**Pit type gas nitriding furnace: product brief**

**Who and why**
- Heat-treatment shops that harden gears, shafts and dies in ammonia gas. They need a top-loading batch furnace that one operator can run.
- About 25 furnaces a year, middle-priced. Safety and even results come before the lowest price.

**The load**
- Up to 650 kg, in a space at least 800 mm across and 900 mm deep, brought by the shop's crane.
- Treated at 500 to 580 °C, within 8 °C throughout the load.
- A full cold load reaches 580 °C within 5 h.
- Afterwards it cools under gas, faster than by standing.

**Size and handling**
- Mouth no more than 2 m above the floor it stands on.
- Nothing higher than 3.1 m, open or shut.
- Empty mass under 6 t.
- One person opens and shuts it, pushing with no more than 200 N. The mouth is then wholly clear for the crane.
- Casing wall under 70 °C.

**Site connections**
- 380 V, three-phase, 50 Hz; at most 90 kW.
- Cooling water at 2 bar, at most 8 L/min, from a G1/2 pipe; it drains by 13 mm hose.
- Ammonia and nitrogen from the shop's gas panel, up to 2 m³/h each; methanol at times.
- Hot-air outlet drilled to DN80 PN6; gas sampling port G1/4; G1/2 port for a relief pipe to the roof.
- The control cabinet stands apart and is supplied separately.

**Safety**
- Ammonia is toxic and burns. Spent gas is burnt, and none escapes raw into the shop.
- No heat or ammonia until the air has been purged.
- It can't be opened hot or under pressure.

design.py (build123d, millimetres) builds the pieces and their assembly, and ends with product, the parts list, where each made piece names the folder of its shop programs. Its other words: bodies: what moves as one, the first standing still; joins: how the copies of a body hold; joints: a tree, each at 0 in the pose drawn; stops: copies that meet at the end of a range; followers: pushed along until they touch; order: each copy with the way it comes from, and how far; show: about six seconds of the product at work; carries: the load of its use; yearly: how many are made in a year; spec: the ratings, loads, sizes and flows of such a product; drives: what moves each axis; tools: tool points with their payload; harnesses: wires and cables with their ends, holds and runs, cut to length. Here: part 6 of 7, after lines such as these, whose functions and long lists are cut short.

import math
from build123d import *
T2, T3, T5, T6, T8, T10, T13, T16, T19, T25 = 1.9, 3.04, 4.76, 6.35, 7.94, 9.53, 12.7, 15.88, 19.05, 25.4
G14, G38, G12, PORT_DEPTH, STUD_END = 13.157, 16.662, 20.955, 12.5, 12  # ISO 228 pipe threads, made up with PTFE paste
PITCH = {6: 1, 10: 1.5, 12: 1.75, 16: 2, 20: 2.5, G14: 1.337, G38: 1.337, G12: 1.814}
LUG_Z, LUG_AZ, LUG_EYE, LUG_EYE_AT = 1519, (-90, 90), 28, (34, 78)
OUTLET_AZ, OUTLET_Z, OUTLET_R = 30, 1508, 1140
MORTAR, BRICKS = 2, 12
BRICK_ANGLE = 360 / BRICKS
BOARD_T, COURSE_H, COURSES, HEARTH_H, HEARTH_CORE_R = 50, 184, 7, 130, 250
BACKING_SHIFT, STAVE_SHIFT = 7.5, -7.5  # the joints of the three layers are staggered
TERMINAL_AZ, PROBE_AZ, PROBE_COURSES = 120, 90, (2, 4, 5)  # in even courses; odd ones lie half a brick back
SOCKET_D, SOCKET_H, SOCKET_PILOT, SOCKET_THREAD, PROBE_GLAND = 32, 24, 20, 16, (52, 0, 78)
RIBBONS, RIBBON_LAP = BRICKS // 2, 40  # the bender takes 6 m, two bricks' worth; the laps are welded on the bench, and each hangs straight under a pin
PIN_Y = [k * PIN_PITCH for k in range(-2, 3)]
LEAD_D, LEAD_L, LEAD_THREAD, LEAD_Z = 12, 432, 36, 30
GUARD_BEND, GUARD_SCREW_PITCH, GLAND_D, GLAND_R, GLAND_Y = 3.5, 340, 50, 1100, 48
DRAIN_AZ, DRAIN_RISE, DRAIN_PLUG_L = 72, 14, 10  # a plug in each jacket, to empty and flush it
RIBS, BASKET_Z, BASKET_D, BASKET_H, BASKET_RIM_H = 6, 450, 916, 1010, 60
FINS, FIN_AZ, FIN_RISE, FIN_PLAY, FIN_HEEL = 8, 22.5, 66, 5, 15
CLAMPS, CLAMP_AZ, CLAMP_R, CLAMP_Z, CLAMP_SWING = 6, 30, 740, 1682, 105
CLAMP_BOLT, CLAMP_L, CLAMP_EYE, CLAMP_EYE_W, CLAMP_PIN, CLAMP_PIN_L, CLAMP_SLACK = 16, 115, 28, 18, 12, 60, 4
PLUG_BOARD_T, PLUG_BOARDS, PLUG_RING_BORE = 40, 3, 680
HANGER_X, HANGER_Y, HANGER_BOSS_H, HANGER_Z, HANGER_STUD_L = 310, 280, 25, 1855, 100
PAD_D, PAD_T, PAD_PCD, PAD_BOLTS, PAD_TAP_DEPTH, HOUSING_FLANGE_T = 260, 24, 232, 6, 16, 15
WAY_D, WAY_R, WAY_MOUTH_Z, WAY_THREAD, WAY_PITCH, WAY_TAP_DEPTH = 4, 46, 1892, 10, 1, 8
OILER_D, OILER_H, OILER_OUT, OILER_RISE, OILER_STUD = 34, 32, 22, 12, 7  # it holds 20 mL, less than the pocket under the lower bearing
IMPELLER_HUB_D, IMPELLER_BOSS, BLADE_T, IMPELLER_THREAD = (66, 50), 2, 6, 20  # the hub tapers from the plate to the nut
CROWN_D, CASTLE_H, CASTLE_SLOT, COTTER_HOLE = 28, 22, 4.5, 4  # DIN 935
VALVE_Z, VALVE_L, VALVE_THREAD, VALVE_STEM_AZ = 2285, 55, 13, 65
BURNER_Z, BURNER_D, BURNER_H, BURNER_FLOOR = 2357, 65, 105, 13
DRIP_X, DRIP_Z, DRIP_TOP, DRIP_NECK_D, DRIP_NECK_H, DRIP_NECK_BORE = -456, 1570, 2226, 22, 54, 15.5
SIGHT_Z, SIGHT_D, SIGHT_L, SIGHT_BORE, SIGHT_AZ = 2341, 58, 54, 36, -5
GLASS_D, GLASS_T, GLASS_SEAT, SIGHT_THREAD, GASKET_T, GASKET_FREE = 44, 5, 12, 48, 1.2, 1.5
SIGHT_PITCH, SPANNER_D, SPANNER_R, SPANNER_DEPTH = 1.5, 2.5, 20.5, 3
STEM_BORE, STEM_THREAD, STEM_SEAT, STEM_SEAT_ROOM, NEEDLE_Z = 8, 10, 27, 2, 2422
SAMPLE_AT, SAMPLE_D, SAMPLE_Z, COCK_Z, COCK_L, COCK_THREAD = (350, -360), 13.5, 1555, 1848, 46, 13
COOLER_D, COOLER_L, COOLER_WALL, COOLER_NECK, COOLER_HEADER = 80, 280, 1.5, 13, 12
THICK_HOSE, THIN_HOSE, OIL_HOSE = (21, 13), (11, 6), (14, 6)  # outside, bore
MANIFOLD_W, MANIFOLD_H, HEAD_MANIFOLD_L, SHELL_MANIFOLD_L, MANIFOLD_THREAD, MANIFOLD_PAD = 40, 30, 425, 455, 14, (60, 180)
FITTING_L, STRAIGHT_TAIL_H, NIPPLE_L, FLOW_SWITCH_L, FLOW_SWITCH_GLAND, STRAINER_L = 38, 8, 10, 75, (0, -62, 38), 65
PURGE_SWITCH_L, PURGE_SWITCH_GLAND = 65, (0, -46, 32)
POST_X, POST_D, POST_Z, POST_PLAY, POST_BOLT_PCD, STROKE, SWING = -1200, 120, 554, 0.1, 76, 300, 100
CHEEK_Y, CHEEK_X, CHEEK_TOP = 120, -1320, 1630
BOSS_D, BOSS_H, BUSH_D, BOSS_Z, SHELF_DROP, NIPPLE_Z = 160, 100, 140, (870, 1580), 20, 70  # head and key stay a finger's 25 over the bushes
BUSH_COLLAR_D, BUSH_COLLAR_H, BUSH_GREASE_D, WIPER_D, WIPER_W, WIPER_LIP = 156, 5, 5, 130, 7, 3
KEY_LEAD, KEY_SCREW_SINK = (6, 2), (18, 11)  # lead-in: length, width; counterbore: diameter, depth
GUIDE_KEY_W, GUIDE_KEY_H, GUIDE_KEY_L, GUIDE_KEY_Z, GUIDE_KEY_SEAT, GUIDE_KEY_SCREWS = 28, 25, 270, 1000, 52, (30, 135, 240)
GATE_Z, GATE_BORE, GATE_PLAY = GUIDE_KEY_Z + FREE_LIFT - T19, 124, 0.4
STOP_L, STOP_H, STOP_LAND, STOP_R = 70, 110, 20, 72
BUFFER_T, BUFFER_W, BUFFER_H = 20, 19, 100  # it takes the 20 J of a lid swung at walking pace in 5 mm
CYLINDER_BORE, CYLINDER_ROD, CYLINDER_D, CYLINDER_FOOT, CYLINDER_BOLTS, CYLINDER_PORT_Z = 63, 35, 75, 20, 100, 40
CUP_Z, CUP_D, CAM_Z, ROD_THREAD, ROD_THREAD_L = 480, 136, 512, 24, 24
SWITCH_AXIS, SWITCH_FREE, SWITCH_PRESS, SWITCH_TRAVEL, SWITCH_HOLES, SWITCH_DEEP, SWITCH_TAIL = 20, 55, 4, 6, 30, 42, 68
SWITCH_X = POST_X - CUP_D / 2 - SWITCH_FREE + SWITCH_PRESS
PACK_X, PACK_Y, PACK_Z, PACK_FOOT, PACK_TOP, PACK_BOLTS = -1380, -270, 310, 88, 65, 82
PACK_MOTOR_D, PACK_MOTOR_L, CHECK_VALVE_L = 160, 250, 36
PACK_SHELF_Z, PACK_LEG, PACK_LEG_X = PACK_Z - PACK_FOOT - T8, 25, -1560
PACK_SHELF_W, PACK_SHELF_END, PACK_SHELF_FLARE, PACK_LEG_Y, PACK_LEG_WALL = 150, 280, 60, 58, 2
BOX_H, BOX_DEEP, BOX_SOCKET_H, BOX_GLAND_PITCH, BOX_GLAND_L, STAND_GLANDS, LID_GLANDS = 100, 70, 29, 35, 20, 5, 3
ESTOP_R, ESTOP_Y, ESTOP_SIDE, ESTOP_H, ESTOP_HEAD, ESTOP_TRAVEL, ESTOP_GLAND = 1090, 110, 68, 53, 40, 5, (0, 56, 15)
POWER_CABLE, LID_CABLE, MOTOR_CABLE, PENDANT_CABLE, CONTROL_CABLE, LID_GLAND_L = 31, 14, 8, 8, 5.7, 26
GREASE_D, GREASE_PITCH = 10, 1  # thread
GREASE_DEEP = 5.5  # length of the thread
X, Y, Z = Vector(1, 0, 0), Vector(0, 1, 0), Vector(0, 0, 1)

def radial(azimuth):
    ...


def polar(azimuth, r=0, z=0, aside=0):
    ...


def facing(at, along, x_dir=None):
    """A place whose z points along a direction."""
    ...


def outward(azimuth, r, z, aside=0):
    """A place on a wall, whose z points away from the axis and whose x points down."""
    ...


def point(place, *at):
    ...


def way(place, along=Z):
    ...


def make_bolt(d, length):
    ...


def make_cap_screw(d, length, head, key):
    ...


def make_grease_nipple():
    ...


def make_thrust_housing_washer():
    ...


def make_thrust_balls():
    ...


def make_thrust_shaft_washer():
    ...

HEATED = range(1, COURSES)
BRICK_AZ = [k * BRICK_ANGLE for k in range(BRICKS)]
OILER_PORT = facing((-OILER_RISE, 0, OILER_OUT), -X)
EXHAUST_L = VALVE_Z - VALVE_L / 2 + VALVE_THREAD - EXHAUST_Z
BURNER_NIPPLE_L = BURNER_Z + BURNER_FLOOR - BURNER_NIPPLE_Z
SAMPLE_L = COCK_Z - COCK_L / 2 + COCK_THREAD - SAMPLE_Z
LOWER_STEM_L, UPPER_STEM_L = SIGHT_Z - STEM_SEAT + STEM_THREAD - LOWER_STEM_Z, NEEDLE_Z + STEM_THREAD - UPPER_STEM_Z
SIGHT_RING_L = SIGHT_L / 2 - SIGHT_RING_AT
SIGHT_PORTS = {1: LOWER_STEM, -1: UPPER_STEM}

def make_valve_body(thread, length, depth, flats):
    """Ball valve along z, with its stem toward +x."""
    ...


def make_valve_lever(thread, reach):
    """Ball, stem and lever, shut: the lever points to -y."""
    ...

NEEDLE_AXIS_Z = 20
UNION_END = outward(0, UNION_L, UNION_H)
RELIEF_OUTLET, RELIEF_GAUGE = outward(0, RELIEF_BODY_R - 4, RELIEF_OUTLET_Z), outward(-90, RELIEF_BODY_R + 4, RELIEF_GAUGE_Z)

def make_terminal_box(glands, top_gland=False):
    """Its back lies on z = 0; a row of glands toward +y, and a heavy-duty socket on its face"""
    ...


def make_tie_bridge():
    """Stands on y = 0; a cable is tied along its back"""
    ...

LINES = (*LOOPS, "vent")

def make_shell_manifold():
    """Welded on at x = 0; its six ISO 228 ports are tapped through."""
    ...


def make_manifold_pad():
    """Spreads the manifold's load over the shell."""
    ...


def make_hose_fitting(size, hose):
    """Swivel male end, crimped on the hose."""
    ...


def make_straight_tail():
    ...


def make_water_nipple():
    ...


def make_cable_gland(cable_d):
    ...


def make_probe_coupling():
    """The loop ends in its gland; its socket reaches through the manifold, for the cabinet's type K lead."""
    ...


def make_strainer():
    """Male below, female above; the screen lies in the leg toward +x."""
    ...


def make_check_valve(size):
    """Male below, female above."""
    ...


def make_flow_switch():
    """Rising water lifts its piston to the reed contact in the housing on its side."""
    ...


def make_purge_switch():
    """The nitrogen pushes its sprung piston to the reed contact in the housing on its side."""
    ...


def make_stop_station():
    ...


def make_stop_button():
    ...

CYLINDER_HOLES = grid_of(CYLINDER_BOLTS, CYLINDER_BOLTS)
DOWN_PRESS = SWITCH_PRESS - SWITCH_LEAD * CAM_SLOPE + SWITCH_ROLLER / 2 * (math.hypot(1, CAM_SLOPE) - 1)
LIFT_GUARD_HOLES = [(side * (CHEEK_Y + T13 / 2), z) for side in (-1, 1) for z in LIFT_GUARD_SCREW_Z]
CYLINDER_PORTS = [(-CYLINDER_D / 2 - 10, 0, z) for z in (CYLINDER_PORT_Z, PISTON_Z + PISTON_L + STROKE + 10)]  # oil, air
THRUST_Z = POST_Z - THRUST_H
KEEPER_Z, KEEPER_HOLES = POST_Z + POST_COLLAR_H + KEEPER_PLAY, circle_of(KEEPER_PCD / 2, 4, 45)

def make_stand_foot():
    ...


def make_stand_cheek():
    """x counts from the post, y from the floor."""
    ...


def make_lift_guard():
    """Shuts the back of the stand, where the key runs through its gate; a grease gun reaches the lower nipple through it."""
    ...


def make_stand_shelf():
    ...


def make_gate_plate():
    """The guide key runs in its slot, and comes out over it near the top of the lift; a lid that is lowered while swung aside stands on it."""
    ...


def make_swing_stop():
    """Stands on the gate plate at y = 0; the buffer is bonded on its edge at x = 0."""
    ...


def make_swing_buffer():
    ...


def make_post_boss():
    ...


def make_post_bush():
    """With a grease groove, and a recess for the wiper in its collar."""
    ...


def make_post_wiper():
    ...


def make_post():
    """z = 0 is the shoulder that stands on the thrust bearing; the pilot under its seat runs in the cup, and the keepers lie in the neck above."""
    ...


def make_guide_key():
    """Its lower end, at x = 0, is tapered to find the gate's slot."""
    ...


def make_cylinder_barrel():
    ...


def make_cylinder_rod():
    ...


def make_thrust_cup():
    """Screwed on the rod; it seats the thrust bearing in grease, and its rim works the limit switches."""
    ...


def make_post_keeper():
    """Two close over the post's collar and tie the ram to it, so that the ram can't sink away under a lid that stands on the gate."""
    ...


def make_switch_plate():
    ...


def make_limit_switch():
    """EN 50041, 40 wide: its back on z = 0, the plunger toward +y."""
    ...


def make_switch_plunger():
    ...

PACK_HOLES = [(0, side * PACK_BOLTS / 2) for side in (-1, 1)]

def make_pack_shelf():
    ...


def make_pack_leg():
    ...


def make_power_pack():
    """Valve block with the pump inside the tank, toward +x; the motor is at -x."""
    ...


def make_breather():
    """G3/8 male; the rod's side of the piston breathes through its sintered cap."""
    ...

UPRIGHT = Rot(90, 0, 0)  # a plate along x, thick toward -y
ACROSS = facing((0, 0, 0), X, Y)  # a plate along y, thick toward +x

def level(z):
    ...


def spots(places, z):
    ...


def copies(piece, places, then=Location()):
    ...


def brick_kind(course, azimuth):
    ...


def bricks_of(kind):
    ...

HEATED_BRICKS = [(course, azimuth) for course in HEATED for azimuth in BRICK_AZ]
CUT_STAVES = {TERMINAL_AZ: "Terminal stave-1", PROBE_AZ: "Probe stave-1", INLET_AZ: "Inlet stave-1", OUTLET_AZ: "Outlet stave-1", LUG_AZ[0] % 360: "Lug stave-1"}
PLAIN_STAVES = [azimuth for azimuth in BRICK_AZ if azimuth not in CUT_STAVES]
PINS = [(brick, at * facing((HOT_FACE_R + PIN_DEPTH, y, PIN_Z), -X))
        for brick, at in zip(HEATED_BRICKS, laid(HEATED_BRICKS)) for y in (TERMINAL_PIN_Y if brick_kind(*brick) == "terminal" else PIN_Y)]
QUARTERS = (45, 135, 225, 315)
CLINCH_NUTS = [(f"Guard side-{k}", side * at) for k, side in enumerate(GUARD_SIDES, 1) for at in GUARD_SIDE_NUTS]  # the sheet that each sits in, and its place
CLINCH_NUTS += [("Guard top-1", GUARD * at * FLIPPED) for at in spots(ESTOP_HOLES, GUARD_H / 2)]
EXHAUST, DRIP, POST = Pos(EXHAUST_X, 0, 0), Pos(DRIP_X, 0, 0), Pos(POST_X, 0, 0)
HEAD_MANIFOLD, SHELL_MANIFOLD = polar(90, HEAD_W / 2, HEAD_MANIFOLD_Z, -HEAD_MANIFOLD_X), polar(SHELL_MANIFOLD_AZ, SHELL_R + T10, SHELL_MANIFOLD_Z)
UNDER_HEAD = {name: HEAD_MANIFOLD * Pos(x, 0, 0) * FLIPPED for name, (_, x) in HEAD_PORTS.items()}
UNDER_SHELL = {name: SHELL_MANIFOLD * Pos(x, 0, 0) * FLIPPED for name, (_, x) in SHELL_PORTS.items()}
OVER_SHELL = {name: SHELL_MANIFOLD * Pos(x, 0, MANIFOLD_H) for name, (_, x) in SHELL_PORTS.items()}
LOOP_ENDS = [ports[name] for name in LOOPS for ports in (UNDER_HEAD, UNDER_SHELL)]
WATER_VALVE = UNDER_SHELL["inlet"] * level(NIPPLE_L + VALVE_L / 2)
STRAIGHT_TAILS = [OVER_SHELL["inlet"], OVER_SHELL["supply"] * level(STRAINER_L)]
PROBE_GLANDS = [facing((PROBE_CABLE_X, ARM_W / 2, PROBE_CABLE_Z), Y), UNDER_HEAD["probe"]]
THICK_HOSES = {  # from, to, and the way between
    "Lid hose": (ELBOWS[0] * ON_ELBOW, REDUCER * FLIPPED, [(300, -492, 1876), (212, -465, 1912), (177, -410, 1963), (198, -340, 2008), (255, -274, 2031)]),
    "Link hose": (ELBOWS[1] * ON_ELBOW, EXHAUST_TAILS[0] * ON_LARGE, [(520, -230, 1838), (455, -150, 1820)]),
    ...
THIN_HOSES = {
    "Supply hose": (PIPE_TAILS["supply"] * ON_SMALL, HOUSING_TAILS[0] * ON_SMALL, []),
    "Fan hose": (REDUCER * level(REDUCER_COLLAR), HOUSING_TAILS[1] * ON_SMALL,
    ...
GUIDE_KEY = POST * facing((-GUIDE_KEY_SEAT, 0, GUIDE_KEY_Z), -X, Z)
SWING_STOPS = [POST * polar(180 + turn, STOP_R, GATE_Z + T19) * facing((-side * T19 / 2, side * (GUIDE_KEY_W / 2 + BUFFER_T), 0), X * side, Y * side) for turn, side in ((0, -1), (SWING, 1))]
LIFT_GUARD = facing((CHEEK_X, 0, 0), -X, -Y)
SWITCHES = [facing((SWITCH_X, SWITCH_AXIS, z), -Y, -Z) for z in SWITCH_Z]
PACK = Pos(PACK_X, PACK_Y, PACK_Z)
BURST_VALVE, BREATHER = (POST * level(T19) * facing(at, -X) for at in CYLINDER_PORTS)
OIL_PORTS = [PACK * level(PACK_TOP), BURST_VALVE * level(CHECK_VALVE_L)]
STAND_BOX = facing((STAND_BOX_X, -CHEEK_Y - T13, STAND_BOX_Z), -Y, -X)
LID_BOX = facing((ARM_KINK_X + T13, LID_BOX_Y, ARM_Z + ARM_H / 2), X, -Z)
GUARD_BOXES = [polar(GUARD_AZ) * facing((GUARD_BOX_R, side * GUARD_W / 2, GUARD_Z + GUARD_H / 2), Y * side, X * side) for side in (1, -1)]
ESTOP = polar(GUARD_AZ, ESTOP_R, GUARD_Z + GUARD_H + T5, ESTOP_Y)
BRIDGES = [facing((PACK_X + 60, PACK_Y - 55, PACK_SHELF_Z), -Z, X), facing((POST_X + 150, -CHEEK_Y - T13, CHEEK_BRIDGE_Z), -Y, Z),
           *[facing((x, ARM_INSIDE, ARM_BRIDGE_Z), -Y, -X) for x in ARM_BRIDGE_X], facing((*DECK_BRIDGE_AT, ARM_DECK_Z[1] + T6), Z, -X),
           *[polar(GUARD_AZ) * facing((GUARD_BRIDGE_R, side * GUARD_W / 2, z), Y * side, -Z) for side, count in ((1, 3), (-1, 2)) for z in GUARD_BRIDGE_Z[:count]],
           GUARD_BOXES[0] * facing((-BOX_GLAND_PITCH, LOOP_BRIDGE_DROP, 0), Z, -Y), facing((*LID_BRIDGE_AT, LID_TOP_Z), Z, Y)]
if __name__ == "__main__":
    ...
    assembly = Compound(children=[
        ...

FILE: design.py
        SHELL_MANIFOLD * Pos(-T10, 0, MANIFOLD_H / 2) * ACROSS * make_manifold_pad(),  # Manifold pad-1
        SHELL_MANIFOLD * make_shell_manifold(),  # Shell manifold-1
        *copies(make_hose_fitting(G14, THIN_HOSE), LOOP_ENDS[:4]),  # Gas fitting
        *copies(make_hose_fitting(G12, THICK_HOSE), LOOP_ENDS[4:]),  # Water fitting
        OVER_SHELL["nitrogen"] * make_purge_switch(),  # Purge switch-1
        *copies(make_check_valve(G14), [OVER_SHELL["ammonia"], OVER_SHELL["nitrogen"] * level(PURGE_SWITCH_L)]),  # Gas check valve
        OVER_SHELL["supply"] * Rot(0, 0, 90) * make_strainer(),  # Strainer-1
        *copies(make_straight_tail(), STRAIGHT_TAILS),  # Straight tail
        UNDER_SHELL["inlet"] * make_water_nipple(),  # Water nipple-1
        WATER_VALVE * make_valve_body(G12, VALVE_L, VALVE_THREAD, 25),  # Water valve-1
        WATER_VALVE * make_valve_lever(G12, 90),  # Water valve lever-1
        OVER_SHELL["drain"] * make_flow_switch(),  # Flow switch-1
        UNDER_HEAD["cable"] * make_cable_gland(LID_CABLE),  # Lid cable gland-1
        *copies(make_cable_gland(CONTROL_CABLE), PROBE_GLANDS),  # Probe cable gland
        UNDER_SHELL["probe"] * make_probe_coupling(),  # Probe coupling-1

        ESTOP * make_stop_station(),  # Stop station-1
        ESTOP * level(ESTOP_H) * make_stop_button(),  # Stop button-1
        GUARD_BOXES[0] * make_terminal_box(LID_GLANDS, top_gland=True),  # Service box-1
        GUARD_BOXES[1] * make_terminal_box(LID_GLANDS),  # Probe box-1
        LID_BOX * make_terminal_box(LID_GLANDS),  # Lid box-1
        STAND_BOX * make_terminal_box(STAND_GLANDS),  # Stand box-1
        *copies(make_tie_bridge(), BRIDGES, Pos(0, T5 / 2, 0) * UPRIGHT),  # Tie bridge

        POST * make_stand_foot(),  # Stand foot-1
        *copies(make_stand_cheek(), [POST * Pos(0, y, 0) for y in (-CHEEK_Y, CHEEK_Y + T13)], UPRIGHT),  # Stand cheek
        *copies(make_stand_shelf(), [POST * level(z + SHELF_DROP) for z in BOSS_Z]),  # Stand shelf
        POST * level(GATE_Z) * make_gate_plate(),  # Gate plate-1
        *copies(make_swing_stop(), SWING_STOPS),  # Swing stop
        *copies(make_swing_buffer(), SWING_STOPS, facing((-BUFFER_T / 2, STOP_H, T19 / 2), -Y, X)),  # Swing buffer
        *copies(make_post_boss(), [POST * level(z) for z in BOSS_Z]),  # Post boss
        *copies(make_post_bush(), [POST * level(z) for z in BOSS_Z]),  # Post bush
        *copies(make_post_wiper(), [POST * level(z + BOSS_H + BUSH_COLLAR_H - WIPER_W) for z in BOSS_Z]),  # Post wiper
        *copies(make_grease_nipple(), [POST * outward(180, BOSS_D / 2, z + NIPPLE_Z) for z in BOSS_Z]),  # Grease nipple
        POST * level(POST_Z) * make_post(),  # Post-1
        GUIDE_KEY * make_guide_key(),  # Guide key-1
        *copies(make_cap_screw(10, 30, 16, 8), [GUIDE_KEY * Pos(x, 0, GUIDE_KEY_H - KEY_SCREW_SINK[1]) for x in GUIDE_KEY_SCREWS]),  # Key screw
        LIFT_GUARD * make_lift_guard(),  # Lift guard-1
        *copies(make_bolt(6, 12), [LIFT_GUARD * at for at in spots(LIFT_GUARD_HOLES, T2)]),  # Lift guard screw
        POST * level(T19) * make_cylinder_barrel(),  # Cylinder barrel-1
        POST * level(T19) * make_cylinder_rod(),  # Cylinder rod-1
        *copies(make_bolt(12, 35), [POST * at for at in spots(CYLINDER_HOLES, T19 + CYLINDER_FOOT)]),  # Cylinder bolt
        POST * level(CUP_Z) * make_thrust_cup(),  # Thrust cup-1
        *copies(make_post_keeper(), [POST * polar(azimuth, 0, KEEPER_Z) for azimuth in (-90, 90)]),  # Post keeper
        *copies(make_bolt(6, 16), [POST * at for at in spots(KEEPER_HOLES, KEEPER_Z + T6)]),  # Keeper screw
        POST * level(THRUST_Z) * make_thrust_housing_washer(),  # Thrust race-1
        POST * level(THRUST_Z) * make_thrust_balls(),  # Thrust balls-1
        POST * level(THRUST_Z) * make_thrust_shaft_washer(),  # Thrust washer-1
        Pos(SWITCH_X, SWITCH_AXIS + T8, 0) * UPRIGHT * make_switch_plate(),  # Switch plate-1
        *copies(make_limit_switch(), SWITCHES),  # Limit switch
        *copies(make_switch_plunger(), [SWITCHES[0] * Pos(0, -DOWN_PRESS, 0), SWITCHES[1]]),  # Switch plunger
        *copies(make_cap_screw(5, 50, 8.5, 4), [at * Pos(side * SWITCH_HOLES / 2, 0, SWITCH_DEEP) for at in SWITCHES for side in (-1, 1)]),  # Switch screw
        Pos(PACK_X, PACK_Y, PACK_SHELF_Z) * make_pack_shelf(),  # Pack shelf-1
        *copies(make_pack_leg(), [Pos(PACK_LEG_X, PACK_Y + side * PACK_LEG_Y, 0) for side in (-1, 1)]),  # Pack leg
        PACK * make_power_pack(),  # Power pack-1
        BURST_VALVE * make_check_valve(G38),  # Burst valve-1
        BREATHER * make_breather(),  # Breather-1
        *copies(make_hose_fitting(G38, OIL_HOSE), OIL_PORTS),  # Oil fitting
    ])


# ---------------------------------------------------------------- the product

S235, S355, C45, SS304, SS310, SS316 = "mild steel S235", "structural steel S355", "steel C45", "stainless steel 304", "stainless steel 310", "stainless steel 316"
BRICK, FIBRE, CORDIERITE = "firebrick", "ceramic fibre board", "ceramic C410"
GREY, RED, DARK, TEAL = "#a3afba paint", "#e8323f paint", "#6e6764 paint", "#2f7896 paint"

PIPES = [f"{name.capitalize()} pipe" for name in LINES]
MADE = {
    (S235, GREY): ["Base side", "Base crossbeam", "Floor plate", "Shell", "Deck ledge", "Deck", "Outlet stub", "Outlet riser", "Outlet flange", "Outlet cover",
                   "Outlet guard floor", "Outlet guard foot", "Outlet guard wall", "Outlet guard top",
                   "Inlet pipe", "Duct top", "Duct side", "Damper pad", "Damper spindle", "Damper blade", "Damper lever",
                   "Guard side", "Guard top", "Gland plate", "Guard cover", "Tie rail", "Tie bridge", "Socket", "Probe socket", "Terminal pad", "Pot bracket", "Cooler rest",
                   "Seat ring", "Jacket outer band", "Jacket inner band", "Clamp fork",
                   "Lid flange", "Lid outer band", "Lid inner band", "Water baffle", "Jacket baffle", "Lid jacket cover", "Lid top", "Fan pad", "Hanger boss",
                   "Arm front", "Arm back", "Arm wing", "Arm end", "Arm crossplate", "Arm bulkhead", "Arm deck", "Hanger tab", "Handle", "Conduit", "Pipe saddle", "Manifold pad",
                   "Stand foot", "Stand cheek", "Stand shelf", "Gate plate", "Swing stop", "Post boss", "Post keeper", "Lift guard", "Switch plate", "Pack shelf"],
    (S355, GREY): ["Lifting lug", "Lug rib"],
    (S235, RED): ["Head cheek", "Head top", "Head bottom", "Head end", "Head sleeve"],
    (S235, DARK): ["Blower stand channel", "Blower stand web", "Pack leg"],
    (S235, "#38383c paint"): ["Duct flange"],
    ("rubber EPDM", "black rubber"): ["Duct gasket"],
    ("rubber PU", "#d9a441 rubber"): ["Swing buffer"],
    (C45, "bright steel"): ["Post", "Guide key", "Thrust cup"],
    ("bronze CuSn12", "bronze"): ["Post bush"],
    (SS304, GREY): ["Retort flange", "Bearing housing", "Housing jacket", "Housing flange", "Exhaust jacket", "Jacket foot", "Jacket cap", "Pot wall", "Pot floor", "Pot top"],
    (SS304, "#879597 paint"): ["Burner cup"],  # silicone paint for 600 C, as on the air outlet
    (SS316, GREY): ["Standpipe"],
    (SS304, "stainless"): ["Pressure tap", "Burner nipple", "Pilot tube", "Standpipe cap", "Lower stem", "Sight body", "Sight ring", "Drip nozzle",
                           "Large tail", "Small tail", "Hose reducer", "Water vane", *PIPES, "Vent stay", "Head manifold", "Shell manifold"],
    (SS316, "stainless"): ["Retort wall", "Retort head", "Retort plug", "Support rib", "Guide cylinder", "Basket floor", "Basket wall", "Basket rim", "Plug collar", "Plug wall", "Plug dome",
                           "Guide band", "Guide fin", "Fan nozzle", "Probe tube", "Deflector stud", "Deflector", "Fan shaft", "Impeller", "Exhaust pipe", "Sample pipe"],
    (SS310, "stainless"): ["Lead out", "Lead anchor"],
    ("kanthal FeCrAl", "steel"): ["Heater first ribbon", "Heater ribbon", "Heater last ribbon"],
    (CORDIERITE, "#efe8d8 ceramic"): ["Heater pin", "Lead tube"],
    ("ceramic steatite", "#f4f0e4 ceramic"): ["Terminal block"],
    (BRICK, "#e3d2a8 ceramic"): ["Hearth core", "Hearth brick", "Air brick", "Wall brick", "Terminal brick", "Probe brick", "Inlet brick", "Collar brick", "Flue brick"],
    (BRICK, "#d29a6c ceramic"): ["Backing brick", "Terminal backing", "Probe backing", "Inlet backing"],  # diatomite brick
    (FIBRE, "#f3f1ea ceramic"): ["Floor board", "Roof board", "Stave", "Terminal stave", "Probe stave", "Inlet stave", "Outlet stave", "Lug stave", "Plug board", "Plug ring", "Shaft plug"],
}


def thread(male, d, start, length, pitch=None, along=Z):
    start = Vector(start) if isinstance(start, tuple) else Z * start
    return {"male": male, "d": d, "pitch": pitch or PITCH[d], "from": start, "to": start + along * length}


def both_ends(male, d, start, end, length, pitch=None):
    return [thread(male, d, start, length, pitch), thread(male, d, end, -length, pitch)]


THREADS = {
    "Socket": [thread(False, G12, SOCKET_H, -SOCKET_H)],
    "Probe socket": [thread(False, G12, SOCKET_H, -SOCKET_THREAD)],
    "Lead out": [thread(True, LEAD_D, LEAD_L, -LEAD_THREAD, 1.75)],
    "Exhaust pipe": [thread(True, G12, EXHAUST_L, -VALVE_THREAD)],
    "Sample pipe": [thread(True, G14, SAMPLE_L, -COCK_THREAD)],
    "Burner nipple": both_ends(True, G12, 0, BURNER_NIPPLE_L, VALVE_THREAD),
    "Burner cup": [thread(False, G12, 0, BURNER_FLOOR)],
    "Standpipe cap": [thread(False, G38, DRIP_NECK_H, -PORT_DEPTH)],
    "Lower stem": both_ends(True, G38, 0, LOWER_STEM_L, STEM_THREAD),
    "Drip nozzle": both_ends(True, G14, 0, UPPER_STEM_L, STEM_THREAD),
    "Sight body": both_ends(False, SIGHT_THREAD, -SIGHT_L / 2, SIGHT_L / 2, SIGHT_RING_L + 1, SIGHT_PITCH)
    + [thread(False, size, (side * STEM_SEAT, 0, 0), -side * STEM_THREAD, along=X) for side, (_, size) in SIGHT_PORTS.items()],
    "Sight ring": [thread(True, SIGHT_THREAD, 0, SIGHT_RING_L, SIGHT_PITCH)],
    "Thrust cup": [thread(False, ROD_THREAD, 0, ROD_THREAD_L + 6, 2)],
}


def unit(name, material, finish, grams, *threads, **more):
    return {"bought": name, "material": material, "finish": finish, "grams": grams, **({"threads": list(threads)} if threads else {}), **more}


BLOWER_UNIT = "centrifugal blower 230 with motor, 380 V 0.55 kW, 2800 rpm, 900 m3/h at 800 Pa"
FAN_MOTOR = "IEC furnace fan motor 90S B5, 380 V 1.1 kW, 1420 rpm"
CYLINDER = "hydraulic cylinder 63/35 x 300, base flange, 180 bar"
POWER_PACK = "hydraulic power pack 380 V 0.75 kW, 3.8 L/min, 60 bar, 5 L tank, with relief, check and 24 V lowering valve, throttled to 3.5 L/min"
FAN_BEARING = "ball bearing 6208-2Z/C5, 40 x 80 x 18, grease for 180 C"  # the seats and the hot shaft take up 0.06 of its clearance
THRUST = "thrust ball bearing 51208, 40 x 68 x 19"
SWITCH = "limit switch EN 50041 with roller plunger and M20 gland, 1 NC 1 NO, 240 V 3 A"
PENDANT_UNIT = "pendant switch, two push buttons and a latching emergency stop with 2 NC, 24 V 5 A, IP65, with its cable"
BALL_VALVE, SAMPLE_COCK = "stainless ball valve G1/2, female, lever, DN 15", "stainless ball valve G1/4, female, lever, DN 8"
NEEDLE_VALVE = "stainless angle needle valve G1/4, hose 6"
GLAND = "brass cable gland M50 x 1.5, long thread, silicone insert for cable 27 to 35 mm"
ESTOP_UNIT = "emergency stop station 68 x 68 with feet and gland, 40 mm head, 2 NC, 24 V 3 A"

BOUGHT = {name: {"bought": size} for name, size in {
    "Deck bolt": "ISO4017 M12x25", "Cover bolt": "ISO4017 M16x35", "Cover nut": "ISO4035 M16", "Wave washer": "DIN137 M16", "Blower bolt": "ISO4017 M8x25",
    "Blower nut": "ISO7040 M8", "Cover screw": "ISO4017 M6x12", "Earth nut": "ISO4032 M10", "Hanger nut": "ISO4032 M20", "Hanger washer": "ISO7089 M20",
    "Housing bolt": "ISO4017 M10x30", "Motor bolt": "ISO4017 M10x25", "Head bolt": "ISO4017 M16x45", "Cylinder bolt": "ISO4017 M12x35",
    "Pivot bolt": "ISO4017 M12x60", "Pivot nut": "ISO7040 M12", "Motor washer": "ISO7089 M10", "Housing washer": "ISO7089 M10", "Keeper screw": "ISO4017 M6x16", "Clinch nut": "CLINCH M6",
    "Key screw": "ISO4762 M10x30", "Switch screw": "ISO4762 M5x50", "Lift guard screw": "ISO4017 M6x12", "Head dowel": "ISO2338 16x40",
    "Block screw": "ISO4017 M8x30", "Block washer": "ISO7089 M8", "Pot bolt": "ISO4017 M8x25"}.items()}
BOUGHT |= {name: {"bought": size, "material": SS316, "finish": "stainless"} for name, size in {
    "Terminal nut": "ISO4032 M12", "Deflector nut": "ISO4032 M12", "Deflector lock nut": "ISO4035 M12",
    "Terminal washer": "ISO7089 M12", "Impeller washer": "ISO7089 M20"}.items()}
BOUGHT |= {
    "Outlet elbow": unit("butt-weld elbow 90 degrees, short radius, 101.6 x 4", S235, GREY, 1510),
    "Wing screw": unit("wing screw DIN 316 M6 x 12", "steel", "zinc steel", 9, thread(True, 6, 0, -12, 1)),
    "Blower base": unit(BLOWER_UNIT, "mild steel", "#2a46b8 paint", 8500),
    "Blower scroll": unit(BLOWER_UNIT, "mild steel", "#2a5fd8 paint", 8000),
    "Blower inlet": unit(BLOWER_UNIT, "mild steel", "#d8283f paint", 2800),
    "Blower wheel": unit(BLOWER_UNIT, "mild steel", "dark grey paint", 2300),
    "Blower motor": unit(BLOWER_UNIT, "aluminium", "#24505f paint", 7500),
    "Power gland": unit(GLAND, "brass", "nickel", 330, thread(True, GLAND_D, 0, -11, 1.5)),
    "Gland nut": unit("gland locknut M50 x 1.5", "brass", "nickel", 28, thread(False, GLAND_D, 0, 5, 1.5)),
    "Earth stud": unit("weld stud M10 x 30", S235, "steel", 19, thread(True, 10, 0, 30, 1.5)),
    "Hanger stud": unit("stud DIN 976 M20 x 100, 8.8", "steel", "zinc steel", 210, thread(True, 20, 0, HANGER_STUD_L, 2.5)),
    "Wall thermocouple": unit("temperature probe K, ceramic sheath 10 x 420, G1/2, head, 1150 C", SS310, "stainless", 600, thread(True, G12, 0, -14)),
    "Load thermocouple": unit("temperature probe K, 10 x 350, G1/2, head, 1100 C", SS310, "stainless", 560, thread(True, G12, 0, -14)),
    "Lid seal": unit("silicone O-ring 1294 x 16, vulcanised cord", "silicone", "#a8452f rubber", 950),
    "Pad seal": unit("silicone O-ring 150 x 4", "silicone", "#a8452f rubber", 7),
    "Swing bolt": unit("swing eye bolt M16 x 115, eye 12, 8.8", "steel", "zinc steel", 220, thread(True, CLAMP_BOLT, CLAMP_L, -60, 2)),
    "Clamp nut": unit("collar nut DIN 6331 M16", "steel", "zinc steel", 68, thread(False, CLAMP_BOLT, 0, 24, 2)),
    "Bearing inner ring": unit(FAN_BEARING, "bearing steel 100Cr6", "ground steel", 115),
    "Bearing outer ring": unit(FAN_BEARING, "bearing steel 100Cr6", "ground steel", 255),
    "Circlip": unit("bore circlip DIN 472 80 x 2.5, groove 83.5 x 2.65", "spring steel", "blackened steel", 22, flexible=True),
    "Preload washer": unit("wave spring washer for bearing 6208, 79.6 x 69 x 0.8, free height 5.5, 130 N", "spring steel", "bright steel", 8),
    "Lip seal": unit("rotary shaft seal 35 x 50 x 7, type A, FFKM, stainless spring", "rubber FFKM", "black rubber", 18),  # for ammonia at up to 190 C
    "Upper lip seal": unit("rotary shaft seal 35 x 62 x 7, type A, FFKM, stainless spring", "rubber FFKM", "black rubber", 26),
    "Sealing plug": unit("expander sealing plug 4 x 4, stainless", SS304, "stainless", 0.4),
    "Oiler elbow": unit("stainless lubrication elbow M10 x 1, male to female", SS304, "stainless", 55,
                        thread(True, WAY_THREAD, 0, -OILER_STUD, WAY_PITCH), thread(False, WAY_THREAD, tuple(point(OILER_PORT)), WAY_TAP_DEPTH, WAY_PITCH, X)),
    "Seal oiler": unit("stainless oil cup with glass body and vented cap, 20 mL, M10 x 1", SS304, "stainless", 70, thread(True, WAY_THREAD, 0, -OILER_STUD, WAY_PITCH)),
    "Bleed plug": unit("hexagon socket pipe plug DIN 906, M10 x 1, stainless", SS304, "stainless", 4, thread(True, WAY_THREAD, 0, WAY_TAP_DEPTH, WAY_PITCH)),
    "Impeller nut": unit("castle nut DIN 935 M20, stainless", SS316, "stainless", 70, thread(False, IMPELLER_THREAD, 0, CASTLE_H)),
    "Split pin": unit("opened split pin ISO1234 4 x 40, stainless", SS316, "stainless", 4, set=True),
    "Impeller key": unit("parallel key DIN6885 A 8 x 7 x 40, stainless", SS316, "stainless", 17),
    "Fan motor": unit(FAN_MOTOR, "cast iron", "#939da3 paint", 17700),
    "Fan motor shaft": unit(FAN_MOTOR, C45, "steel", 4200),
    **{name: unit(BALL_VALVE, SS316, "stainless", 170, *both_ends(False, G12, -VALVE_L / 2, VALVE_L / 2, VALVE_THREAD)) for name in ("Exhaust valve", "Water valve")},
    **{name: unit(BALL_VALVE, SS316, "#4a6fd0 plastic", 60) for name in ("Exhaust valve lever", "Water valve lever")},
    "Sample cock": unit(SAMPLE_COCK, SS316, "stainless", 70, *both_ends(False, G14, -COCK_L / 2, COCK_L / 2, COCK_THREAD)),
    "Sample cock lever": unit(SAMPLE_COCK, SS316, "black plastic", 20),
    "Sight glass": unit("sight glass disc 44 x 5", "borosilicate glass 3.3", "clear", 17),
    "Sight gasket": unit("flat gasket 36 x 44 x 1.5", "rubber EPDM", "black rubber", 1),
    "Needle valve": unit(NEEDLE_VALVE, SS316, "stainless", 90, thread(False, G14, 0, PORT_DEPTH), thread(False, 6, (0, 0, NEEDLE_AXIS_Z), 12, 0.5, X)),
    "Needle spindle": unit(NEEDLE_VALVE, SS316, "stainless", 12, thread(True, 6, 3, 11, 0.5)),
    "Water elbow": unit("stainless elbow hose barb fitting G1/2, hose 13 mm", SS304, "stainless", 120, thread(True, G12, 0, -13)),
    "Straight tail": unit("stainless hose barb fitting G1/2, hose 13 mm, straight", SS304, "stainless", 70, thread(True, G12, 0, -STUD_END)),
    "Gas fitting": unit("stainless crimp fitting for hose 6 x 11, G1/4 swivel male", SS316, "stainless", 60, thread(True, G14, 0, -STUD_END)),
    "Water fitting": unit("stainless crimp fitting for hose 13 x 21, G1/2 swivel male", SS304, "stainless", 140, thread(True, G12, 0, -STUD_END)),
    "Gas check valve": unit("stainless check valve G1/4 female to male, EPDM seat, opens at 0.02 bar", SS316, "stainless", 75,
                            thread(True, G14, 0, -STUD_END), thread(False, G14, CHECK_VALVE_L, -PORT_DEPTH)),
    "Water nipple": unit("stainless hexagon nipple G1/2", SS304, "stainless", 70, thread(True, G12, 0, -STUD_END), thread(True, G12, NIPPLE_L, STUD_END)),
    "Flow switch": unit("piston flow switch G1/2 male to female, reed contact closes over 2 L/min, 24 V 1 A", "brass", "nickel", 340,
                        thread(True, G12, 0, -STUD_END), thread(False, G12, FLOW_SWITCH_L, -VALVE_THREAD - 1)),
    "Lid cable gland": unit("brass cable gland G1/2 for cable 10 to 14 mm", "brass", "nickel", 65, thread(True, G12, 0, -STUD_END)),
    "Probe cable gland": unit("brass cable gland G1/2 with reducing insert for cable 4 to 7 mm", "brass", "nickel", 70, thread(True, G12, 0, -STUD_END)),
    "Probe coupling": unit("bulkhead thermocouple socket G1/2 with gland, two type K contacts and screen", "brass", "nickel", 120, thread(True, G12, 0, -STUD_END)),
    "Purge switch": unit("stainless piston flow switch for gas, G1/4 male to female, any position, reed contact closes over 1.8 m3/h of nitrogen, 24 V 1 A", SS316, "stainless", 190,
                         thread(True, G14, 0, -STUD_END), thread(False, G14, PURGE_SWITCH_L, -PORT_DEPTH)),
    "Relief elbow": unit("stainless union elbow G1/2, male both ends, metal cone seat", SS316, "stainless", 420,  # made up with graphite paste
                         thread(True, G12, 0, -STUD_END), thread(True, G12, tuple(point(UNION_END)), STUD_END, along=X)),
    "Gas cooler": unit("welded stainless shell-and-tube gas cooler 80 x 280, 0.26 m2, gas to 650 C by G1/2 ports, water at 6 bar by hose 13 mm", SS316, "stainless", 2250,
                       *both_ends(False, G12, 0, COOLER_L, COOLER_NECK)),
    "Drain trap": unit("stainless float drain trap for gas lines, G1/2, 0 to 1 bar, EPDM seat, hose 6 mm", SS316, "stainless", 480, thread(True, G12, 0, -STUD_END)),
    "Pot seal": unit("EPDM lip grommet for pipe 21.3, hole 44, wall 8", "rubber EPDM", "black rubber", 13, flexible=True),
    "Pot washer": unit("hardened clamping washer DIN 6340 M8, 23 x 4", "steel", "zinc steel", 11),
    "Relief valve": unit("stainless diaphragm relief valve G1/2, opens at 25 mbar, 6 m3/h at 30 mbar, EPDM, gauge port G1/4, hose 13 mm", SS316, "stainless", 950,
                         thread(True, G12, 0, -STUD_END), thread(False, G14, tuple(point(RELIEF_GAUGE)), PORT_DEPTH, along=Y)),
    "Pressure switch": unit("stainless diaphragm pressure switch G1/4, closes over 2 mbar, 120 C, 24 V 1 A", SS316, "stainless", 380, thread(True, G14, 0, -STUD_END)),
    "Strainer": unit("brass Y strainer G1/2 female to male, screen 0.5 mm", "brass", "brass", 230, thread(True, G12, 0, -STUD_END), thread(False, G12, STRAINER_L, -VALVE_THREAD - 1)),
    "Drain plug": unit("hexagon socket pipe plug DIN 906, 1/4", "brass", "brass", 8, thread(True, G14, 0, DRAIN_PLUG_L)),
    "Mortar bed": {"bought": "air-setting refractory mortar, 1260 C, spread 2 mm", "material": "castable refractory ceramic", "finish": "#c9c2b2 ceramic"},
    "Lead packing": unit("ceramic fibre blanket, 1260 C, strip 100 wide", FIBRE, "#f3f1ea ceramic", 10),
    "Rod packing": unit("ceramic fibre paper, 1260 C, strip 100 wide", FIBRE, "#f3f1ea ceramic", 2),
    "Stop station": unit(ESTOP_UNIT, "PC", "yellow plastic", 190),
    "Stop button": unit(ESTOP_UNIT, "PC", "red plastic", 25),
    "Large hose clip": unit("worm-drive hose clip 16 to 25", SS304, "stainless", 10),
    "Small hose clip": unit("worm-drive hose clip 8 to 12", SS304, "stainless", 5),
    **{name: {"bought": "EPDM hose 13 x 21, 10 bar, " + name.lower(), "material": "rubber EPDM", "finish": "black rubber"} for name in THICK_HOSES},
    **{name: {"bought": "EPDM hose 6 x 11, 10 bar, " + name.lower(), "material": "rubber EPDM", "finish": "#55565a rubber"} for name in THIN_HOSES},
    "Pendant": unit(PENDANT_UNIT, "ABS", "#f57a35 plastic", 220),
    "Pendant button": unit(PENDANT_UNIT, "ABS", "black plastic", 4),
    "Pendant stop button": unit(PENDANT_UNIT, "ABS", "red plastic", 9),
    "Cable tie": unit("heat-stabilised cable tie 4.8 x 300", "PA6", "#b9a79c plastic", 2, flexible=True),
    "Stand box": unit("terminal box 190 x 100 x 70, IP65, with rail terminals, five glands and a 24-pole heavy-duty socket", "aluminium", "light grey paint", 1400),
    "Lid box": unit("terminal box 120 x 100 x 70, IP65, with rail terminals, three glands and a 12-pole heavy-duty socket", "aluminium", "light grey paint", 950),
    "Service box": unit("terminal box 120 x 100 x 70, IP65, with rail terminals, three glands and a 16-pole heavy-duty socket", "aluminium", "light grey paint", 980),
    "Probe box": unit("terminal box 120 x 100 x 70, IP65, with type K terminals, three glands and a 6-pole heavy-duty socket", "aluminium", "light grey paint", 900),
    "Grease nipple": unit("grease nipple M10x1, DIN 71412 A, straight", "steel", "zinc steel", 6, thread(True, GREASE_D, 0, -GREASE_DEEP, GREASE_PITCH)),
    "Cylinder barrel": unit(CYLINDER, "steel", "dark grey paint", 9000, *[thread(False, G38, at, PORT_DEPTH, along=X) for at in CYLINDER_PORTS]),
    "Cylinder rod": unit(CYLINDER, "steel", "chrome", 4000, thread(True, ROD_THREAD, CUP_Z - T19, ROD_THREAD_L, 2)),
    "Thrust race": unit(THRUST, "bearing steel 100Cr6", "ground steel", 103.6),
    "Thrust balls": unit(THRUST, "bearing steel 100Cr6", "bright steel", 70),
    "Thrust washer": unit(THRUST, "bearing steel 100Cr6", "ground steel", 106.4),
    "Limit switch": unit(SWITCH, "zinc", "red plastic", 320),
    "Switch plunger": unit(SWITCH, SS304, "steel", 27),
    "Power pack": unit(POWER_PACK, "aluminium", TEAL, 18000, thread(False, G38, PACK_TOP, -PORT_DEPTH), *[thread(False, 10, (*at, -PACK_FOOT), 20, 1.5) for at in PACK_HOLES]),
    "Post wiper": unit("metal-cased rod wiper seal 120 x 130 x 7/10", "rubber NBR", "black rubber", 35),
    "Burst valve": unit("hose-burst check valve G3/8 male to female, 350 bar, shuts at 8 L/min", "steel", "zinc steel", 105,
                        thread(True, G38, 0, -STUD_END), thread(False, G38, CHECK_VALVE_L, -PORT_DEPTH)),
    "Breather": unit("sintered bronze breather G3/8", "brass", "brass", 30, thread(True, G38, 0, -10)),
    "Oil fitting": unit("crimp fitting for hydraulic hose DN6, G3/8 swivel male, 225 bar", "steel", "zinc steel", 70, thread(True, G38, 0, -STUD_END)),
}

PIECES = {name: {"folder": name.lower().replace(" ", "_"), "material": material, "finish": finish, **({"threads": THREADS[name]} if name in THREADS else {})}
          for (material, finish), names in MADE.items() for name in names} | BOUGHT


def one(*pieces):
    return [f"{piece}-1" for piece in pieces]


def some(piece, last, first=1):
    return [f"{piece}-{k}" for k in range(first, last + 1)]


def brick_name(layer, course, azimuth):
    kind = brick_kind(course, azimuth)
    piece = {"brick": "Wall brick", "backing": "Backing brick"}[layer] if kind == "plain" else f"{kind.capitalize()} {layer}"
    return f"{piece}-{bricks_of(kind).index((course, azimuth)) + 1}"


def board_under(azimuth):
    return f"Floor board-{int(azimuth % 360 // 90) + 1}"


def pins_in(course, azimuth):
    return [f"Heater pin-{k}" for k, (brick, _) in enumerate(PINS, 1) if brick == (course, azimuth)]


def pins_under(course, length):
    """A length of ribbon hangs on one whole brick, and on half of each neighbour."""
    before, whole, after = (pins_in(course, (TERMINAL_AZ + (2 * length + k) * BRICK_ANGLE) % 360) for k in range(3))
    half = len(PIN_Y) // 2
    return before[-half:] + whole + after[:-half]


def ribbons_of(course):
    return [f"Heater first ribbon-{course}", *some("Heater ribbon", (RIBBONS - 2) * course)[2 - RIBBONS:], f"Heater last ribbon-{course}"]


STAVES = dict(zip(PLAIN_STAVES, some("Stave", len(PLAIN_STAVES)))) | CUT_STAVES
GROOVED_STAVES = {STAVES[azimuth % 360]: radial(azimuth) for azimuth in LUG_AZ}
COLLAR = dict(zip([azimuth for azimuth in BRICK_AZ if azimuth != OUTLET_AZ] + [OUTLET_AZ], some("Collar brick", BRICKS - 1) + one("Flue brick")))
DUCT_WALLS = ["Duct top-1", "Duct side-1", "Duct top-2", "Duct side-2"]
HOSE_ENDS = {"Lid hose": ("Water elbow-1", "Hose reducer-1"), "Link hose": ("Water elbow-2", "Large tail-3"), "Drain hose": ("Large tail-4", "Gas cooler-1"),
             "Inlet hose": ("Straight tail-1", "Large tail-1"), "Jacket hose": ("Large tail-2", "Straight tail-2"), "Vent hose": ("Relief valve-1", "Large tail-6"),
             "Cooler hose": ("Gas cooler-1", "Large tail-5"), "Supply hose": ("Small tail-7", "Small tail-3"), "Fan hose": ("Hose reducer-1", "Small tail-4"),
             "Ammonia hose": ("Small tail-1", "Small tail-5"), "Nitrogen hose": ("Small tail-2", "Small tail-6")}
HOSE_CLIPS = some("Large hose clip", 2 * len(THICK_HOSES)) + some("Small hose clip", 2 * len(THIN_HOSES))
CLIPS_OF = {hose: HOSE_CLIPS[2 * k:2 * k + 2] for k, hose in enumerate(HOSE_ENDS)}
LID_HOSES = [hose for hose in HOSE_ENDS if hose not in ("Inlet hose", "Jacket hose")]
LOOP_FITTINGS = some("Gas fitting", 4) + some("Water fitting", 4)  # at the head and at the shell in turn
TAILS_ON_PIPES = some("Small tail", 7, 5) + some("Large tail", 6, 5)
EACH_CLAMP, LEADS = range(1, CLAMPS + 1), 2 * len(HEATED)

BODIES = {
    "frame": one("Shell"),
    "ram": one("Cylinder rod", "Thrust cup", "Thrust race", "Thrust balls") + some("Post keeper", 2) + some("Keeper screw", 4),
    "lid": one("Post", "Thrust washer", "Guide key", "Head top", "Head bottom", "Head sleeve", "Arm front", "Arm back", "Arm end", "Arm crossplate",
               "Arm bulkhead", "Handle", "Conduit", "Pendant", "Lid flange", "Lid outer band", "Lid inner band", "Water baffle", "Lid jacket cover", "Lid top", "Plug wall", "Plug dome",
               "Plug collar", "Relief elbow", "Gas cooler", "Cooler rest", "Vent stay", "Oiler elbow", "Seal oiler", "Bleed plug",
               "Plug ring", "Fan nozzle", "Shaft plug", "Fan pad", "Pad seal", "Load thermocouple", "Deflector", "Bearing housing", "Housing jacket",
               "Housing flange", "Preload washer", "Circlip", "Fan motor", "Exhaust pipe", "Exhaust jacket", "Jacket cap", "Pressure tap", "Exhaust valve", "Burner nipple", "Burner cup",
               "Pilot tube", "Sample pipe", "Sample cock", "Standpipe", "Standpipe cap", "Lower stem", "Sight body", "Drip nozzle", "Needle valve",
               "Lip seal", "Upper lip seal", "Jacket foot", "Relief valve", "Pressure switch", "Hose reducer", *LID_HOSES, *PIPES, "Pipe saddle", "Head manifold", "Lid cable gland", "Lid box")
    + [copy for piece, count in {"Key screw": 3, "Head cheek": 2, "Head end": 2, "Head bolt": 4, "Head dowel": 2, "Arm wing": 2, "Arm deck": 2, "Hanger tab": 4, "Hanger boss": 4,
                                 "Hanger stud": 4, "Hanger nut": 8, "Hanger washer": 4, "Cable tie": 2, "Plug board": PLUG_BOARDS, "Deflector stud": 3, "Deflector nut": 3,
                                 "Housing bolt": PAD_BOLTS, "Housing washer": PAD_BOLTS, "Bearing outer ring": 2, "Motor bolt": 4, "Sight glass": 2, "Sight gasket": 4, "Sight ring": 2,
                                 "Probe tube": 2, "Socket": 2, "Sealing plug": 4, "Probe cable gland": 2,
                                 "Motor washer": 4, "Deflector lock nut": 3, "Water vane": 2, "Water elbow": 2, "Small tail": 7}.items() for copy in some(piece, count)]
    + ["Drain plug-2", "Tie bridge-12"] + some("Probe socket", 5, 4) + some("Large tail", 6, 3) + some("Cover screw", 12, 11) + some("Tie bridge", 5, 3) + LOOP_FITTINGS[::2]
    + [clip for hose in LID_HOSES for clip in CLIPS_OF[hose]],
    "fan": one("Fan shaft", "Fan motor shaft", "Impeller", "Impeller key", "Impeller washer", "Impeller nut", "Split pin") + some("Bearing inner ring", 2),
    "blower wheel": one("Blower wheel"),
    "basket": one("Basket floor", "Basket wall", "Basket rim"),
    "damper": one("Damper spindle", "Damper blade", "Damper lever"),
    "outlet cover": one("Outlet cover"),
    "exhaust lever": one("Exhaust valve lever"),
    "sample lever": one("Sample cock lever"),
    "water lever": one("Water valve lever"),
    "stop button": one("Stop button"),
    "button 3": one("Pendant stop button"),
    "needle": one("Needle spindle"),
    **{f"swing bolt {k}": [f"Swing bolt-{k}"] for k in EACH_CLAMP},
    **{f"clamp nut {k}": [f"Clamp nut-{k}"] for k in EACH_CLAMP},
    **{f"plunger {k}": [f"Switch plunger-{k}"] for k in (1, 2)},
    **{f"button {k}": [f"Pendant button-{k}"] for k in (1, 2)},
}


def joined(how, copy, others):
    return [[other, copy, how] for other in others]


def chained(how, row):
    return [[a, b, how] for a, b in zip(row, row[1:])]


def paired(how, firsts, seconds):
    return [[a, b, how] for a, b in zip(firsts, seconds)]


JOINS = [
    # Casing, ducts and stands: MAG fillet welds
    *[join for side in some("Base side", 2) for join in joined("weld", side, some("Base crossbeam", 4))],
    *joined("weld", "Floor plate-1", some("Base side", 2) + some("Base crossbeam", 4) + one("Shell")),
    *joined("weld", "Shell-1", some("Deck ledge", 2) + one("Outlet stub", "Outlet guard floor", "Inlet pipe", "Guard top", "Gland plate", "Manifold pad", "Pot bracket") + some("Terminal pad", len(HEATED))
            + some("Lifting lug", 2) + some("Lug rib", 2) + some("Guard side", 2) + some("Probe socket", 3) + some("Stand cheek", 2)),
    *paired("weld", some("Lug rib", 2), some("Deck ledge", 2)), ["Shell manifold-1", "Manifold pad-1", "weld"],
    *[join for side in some("Guard side", 2) + one("Tie rail") for join in joined("weld", side, one("Guard top", "Gland plate"))],
    *paired("weld", some("Earth stud", 2), some("Guard side", 2)), *[[f"Clinch nut-{k}", sheet, "press"] for k, (sheet, _) in enumerate(CLINCH_NUTS, 1)],
    *paired("weld", some("Tie bridge", len(BRIDGES)), one("Pack shelf", "Stand cheek", "Arm back", "Arm back") + ["Arm deck-2"] + ["Guard side-2"] * 3 + ["Guard side-1"] * 2 + ["Guard side-2", "Lid top-1"]),
    *chained("weld", one("Outlet stub", "Outlet elbow", "Outlet riser", "Outlet flange")),
    *paired("weld", some("Outlet guard wall", 2) * 2, some("Outlet guard foot", 2) + some("Outlet guard top", 2)),
    *joined("weld", "Inlet pipe-1", DUCT_WALLS + one("Damper pad")), *joined("weld", "Duct flange-1", DUCT_WALLS), *chained("weld", DUCT_WALLS + DUCT_WALLS[:1]),
    *joined("weld", "Damper spindle-1", one("Damper blade", "Damper lever")),
    *[join for web in some("Blower stand web", 2) for join in joined("weld", web, some("Blower stand channel", 2))],
    *[join for cheek in some("Stand cheek", 2) for join in joined("weld", cheek, one("Stand foot", "Gate plate") + some("Stand shelf", 2))],
    *paired("weld", some("Post boss", 2), some("Stand shelf", 2)), *joined("weld", "Gate plate-1", some("Swing stop", 2)),
    *joined("weld", "Switch plate-1", one("Stand foot", "Stand shelf")), *joined("weld", "Pack shelf-1", one("Stand cheek") + some("Pack leg", 2)),

    *paired("press", some("Post bush", 2), some("Post boss", 2)), *paired("press", some("Post wiper", 2), some("Post bush", 2)),
    *joined("press", "Post-1", one("Thrust washer") + some("Head dowel", 2)), ["Thrust race-1", "Thrust cup-1", "rests"], *paired("glue", some("Swing buffer", 2), some("Swing stop", 2)),
    *joined("glue", "Floor plate-1", some("Floor board", 4)), ["Hearth core-1", "Floor board-1", "glue"],
    *[[stave, board_under(azimuth + STAVE_SHIFT), "glue"] for azimuth, stave in STAVES.items()],
    *paired("glue", some("Hearth brick", BRICKS), map(board_under, BRICK_AZ)), *paired("glue", some("Air brick", BRICKS), map(board_under, BRICK_AZ)),
    *[join for layer in ("brick", "backing") for azimuth in BRICK_AZ
      for join in chained("glue", [board_under(azimuth)] + [name for course in range(COURSES) for name in (brick_name(layer, course, azimuth), f"Mortar bed-{course + 1}")])],
    *joined("glue", f"Mortar bed-{COURSES}", COLLAR.values()),
    *paired("glue", some("Roof board", 4), [COLLAR[azimuth + BRICK_ANGLE / 2] for azimuth in QUARTERS]),
    *[join for brick in HEATED_BRICKS for join in joined("glue", brick_name("brick", *brick), pins_in(*brick))],
    *[join for course in HEATED for join in joined("rests", f"Terminal brick-{course}", some("Lead tube", 2 * course, 2 * course - 1))],
    *paired("glue", some("Lead packing", LEADS), some("Lead tube", LEADS)), *paired("glue", some("Rod packing", LEADS), some("Lead out", LEADS)),
    *chained("glue", one("Plug ring") + some("Plug board", PLUG_BOARDS) + one("Lid top")), ["Shaft plug-1", "Fan nozzle-1", "glue"],
    # Heaters, retort, lid and pipework: TIG welds, with 309L filler where stainless meets mild steel
    *[join for course in HEATED for join in chained("weld", [f"Lead out-{2 * course}", *ribbons_of(course), f"Lead out-{2 * course - 1}"])],
    *paired("weld", some("Lead anchor", LEADS), some("Lead out", LEADS)),
    *[[length, pin, "rests"] for course in HEATED for k, length in enumerate(ribbons_of(course)) for pin in pins_under(course, k)],
    *joined("weld", "Retort wall-1", one("Retort head", "Retort flange")), *joined("weld", "Retort head-1", some("Support rib", RIBS) + one("Retort plug")),
    *[join for band in one("Jacket outer band", "Jacket inner band") for join in joined("weld", band, one("Retort flange", "Seat ring"))],
    *joined("weld", "Jacket outer band-1", some("Clamp fork", CLAMPS) + one("Large tail")), ["Large tail-2", "Retort flange-1", "weld"],
    *joined("weld", "Seat ring-1", some("Clamp fork", CLAMPS) + one("Jacket baffle")),
    *joined("weld", "Guide cylinder-1", some("Guide band", 2)), *joined("weld", "Guide band-2", some("Guide fin", FINS)),
    *[["Guide band-1", rib, "rests"] for rib in some("Support rib", RIBS)], ["Lid seal-1", "Retort flange-1", "rests"],
    *joined("weld", "Basket wall-1", one("Basket floor", "Basket rim")),
    *joined("weld", "Lid flange-1", one("Lid inner band", "Lid outer band", "Water baffle")), *joined("weld", "Plug collar-1", one("Lid top", "Plug wall")),
    *joined("weld", "Plug dome-1", one("Plug wall", "Fan nozzle", "Exhaust pipe", "Standpipe", "Sample pipe") + some("Probe tube", 2) + some("Deflector stud", 3)),
    *joined("weld", "Lid jacket cover-1", one("Lid inner band", "Lid outer band") + some("Socket", 2)),
    *joined("weld", "Lid top-1", one("Lid inner band", "Fan nozzle", "Fan pad", "Cooler rest") + some("Hanger boss", 4)), *paired("weld", some("Probe socket", 5, 4), some("Probe tube", 2)),
    *joined("weld", "Exhaust jacket-1", one("Jacket foot", "Jacket cap") + some("Large tail", 4, 3)), *joined("weld", "Exhaust pipe-1", one("Jacket foot", "Jacket cap", "Pressure tap")),
    ["Pilot tube-1", "Burner cup-1", "weld"], *chained("weld", ["Small tail-1", "Standpipe-1", "Standpipe cap-1", "Small tail-2"]),
    *joined("weld", "Pot wall-1", one("Pot floor", "Pot top") + ["Socket-3"]), ["Socket-4", "Pot floor-1", "weld"],
    *joined("weld", "Housing jacket-1", one("Bearing housing", "Housing flange") + some("Small tail", 4, 3)), *joined("weld", "Bearing housing-1", some("Water vane", 2)),
    *joined("press", "Fan shaft-1", some("Bearing inner ring", 2) + one("Impeller key")), *joined("press", "Bearing housing-1", one("Lip seal", "Upper lip seal") + some("Sealing plug", 4)),
    *joined("glue", "Bearing housing-1", some("Motor bolt", 4)), *joined("glue", "Fan pad-1", some("Housing bolt", PAD_BOLTS)),  # a thread locker that a spanner undoes
    *[[f"{hose}-1", tail, "press"] for hose, tails in HOSE_ENDS.items() for tail in tails],  # stretched over the barbs
    *paired("clamp", HOSE_CLIPS, [f"{hose}-1" for hose in HOSE_ENDS for _ in range(2)]),
    # Arm and head: MAG fillet welds
    *[join for cheek in some("Head cheek", 2) for join in joined("weld", cheek, one("Head top", "Head bottom", "Arm bulkhead") + some("Head end", 2))],
    *joined("weld", "Head sleeve-1", one("Head top", "Head bottom")),
    *paired("weld", some("Arm wing", 2), some("Head cheek", 2)), *paired("weld", some("Arm wing", 2), one("Arm front", "Arm back")),
    *[join for wing in some("Arm wing", 2) for join in joined("weld", wing, one("Arm bulkhead") + some("Arm deck", 2))],
    *[join for deck in some("Arm deck", 2) for join in joined("weld", deck, one("Arm bulkhead", "Arm crossplate"))],
    *joined("weld", "Arm front-1", one("Arm end", "Arm crossplate", "Handle", "Conduit") + ["Hanger tab-1", "Hanger tab-3"]),
    *joined("weld", "Arm back-1", one("Arm end", "Arm crossplate") + ["Hanger tab-2", "Hanger tab-4"] + one("Pipe saddle", *PIPES[1:])),
    *joined("weld", "Head manifold-1", ["Head cheek-2", *one(*PIPES[:-1], "Vent stay")]), *joined("weld", "Pipe saddle-1", one(*PIPES[1:-1])), ["Vent pipe-1", "Vent stay-1", "weld"],
    *joined("weld", "Ammonia pipe-1", some("Head cheek", 2)), *paired("weld", TAILS_ON_PIPES, one(*PIPES)),
    *[[tie, held, "tie"] for tie in some("Cable tie", 2) for held in one("Handle", "Pendant")],
]


def joint(name, kind, on, moves, place, axis, span=None, **more):
    return {"name": name, "type": kind, "on": on, "moves": moves, "at": point(place), "axis": way(place, axis), **({"range": span} if span else {}), **more}
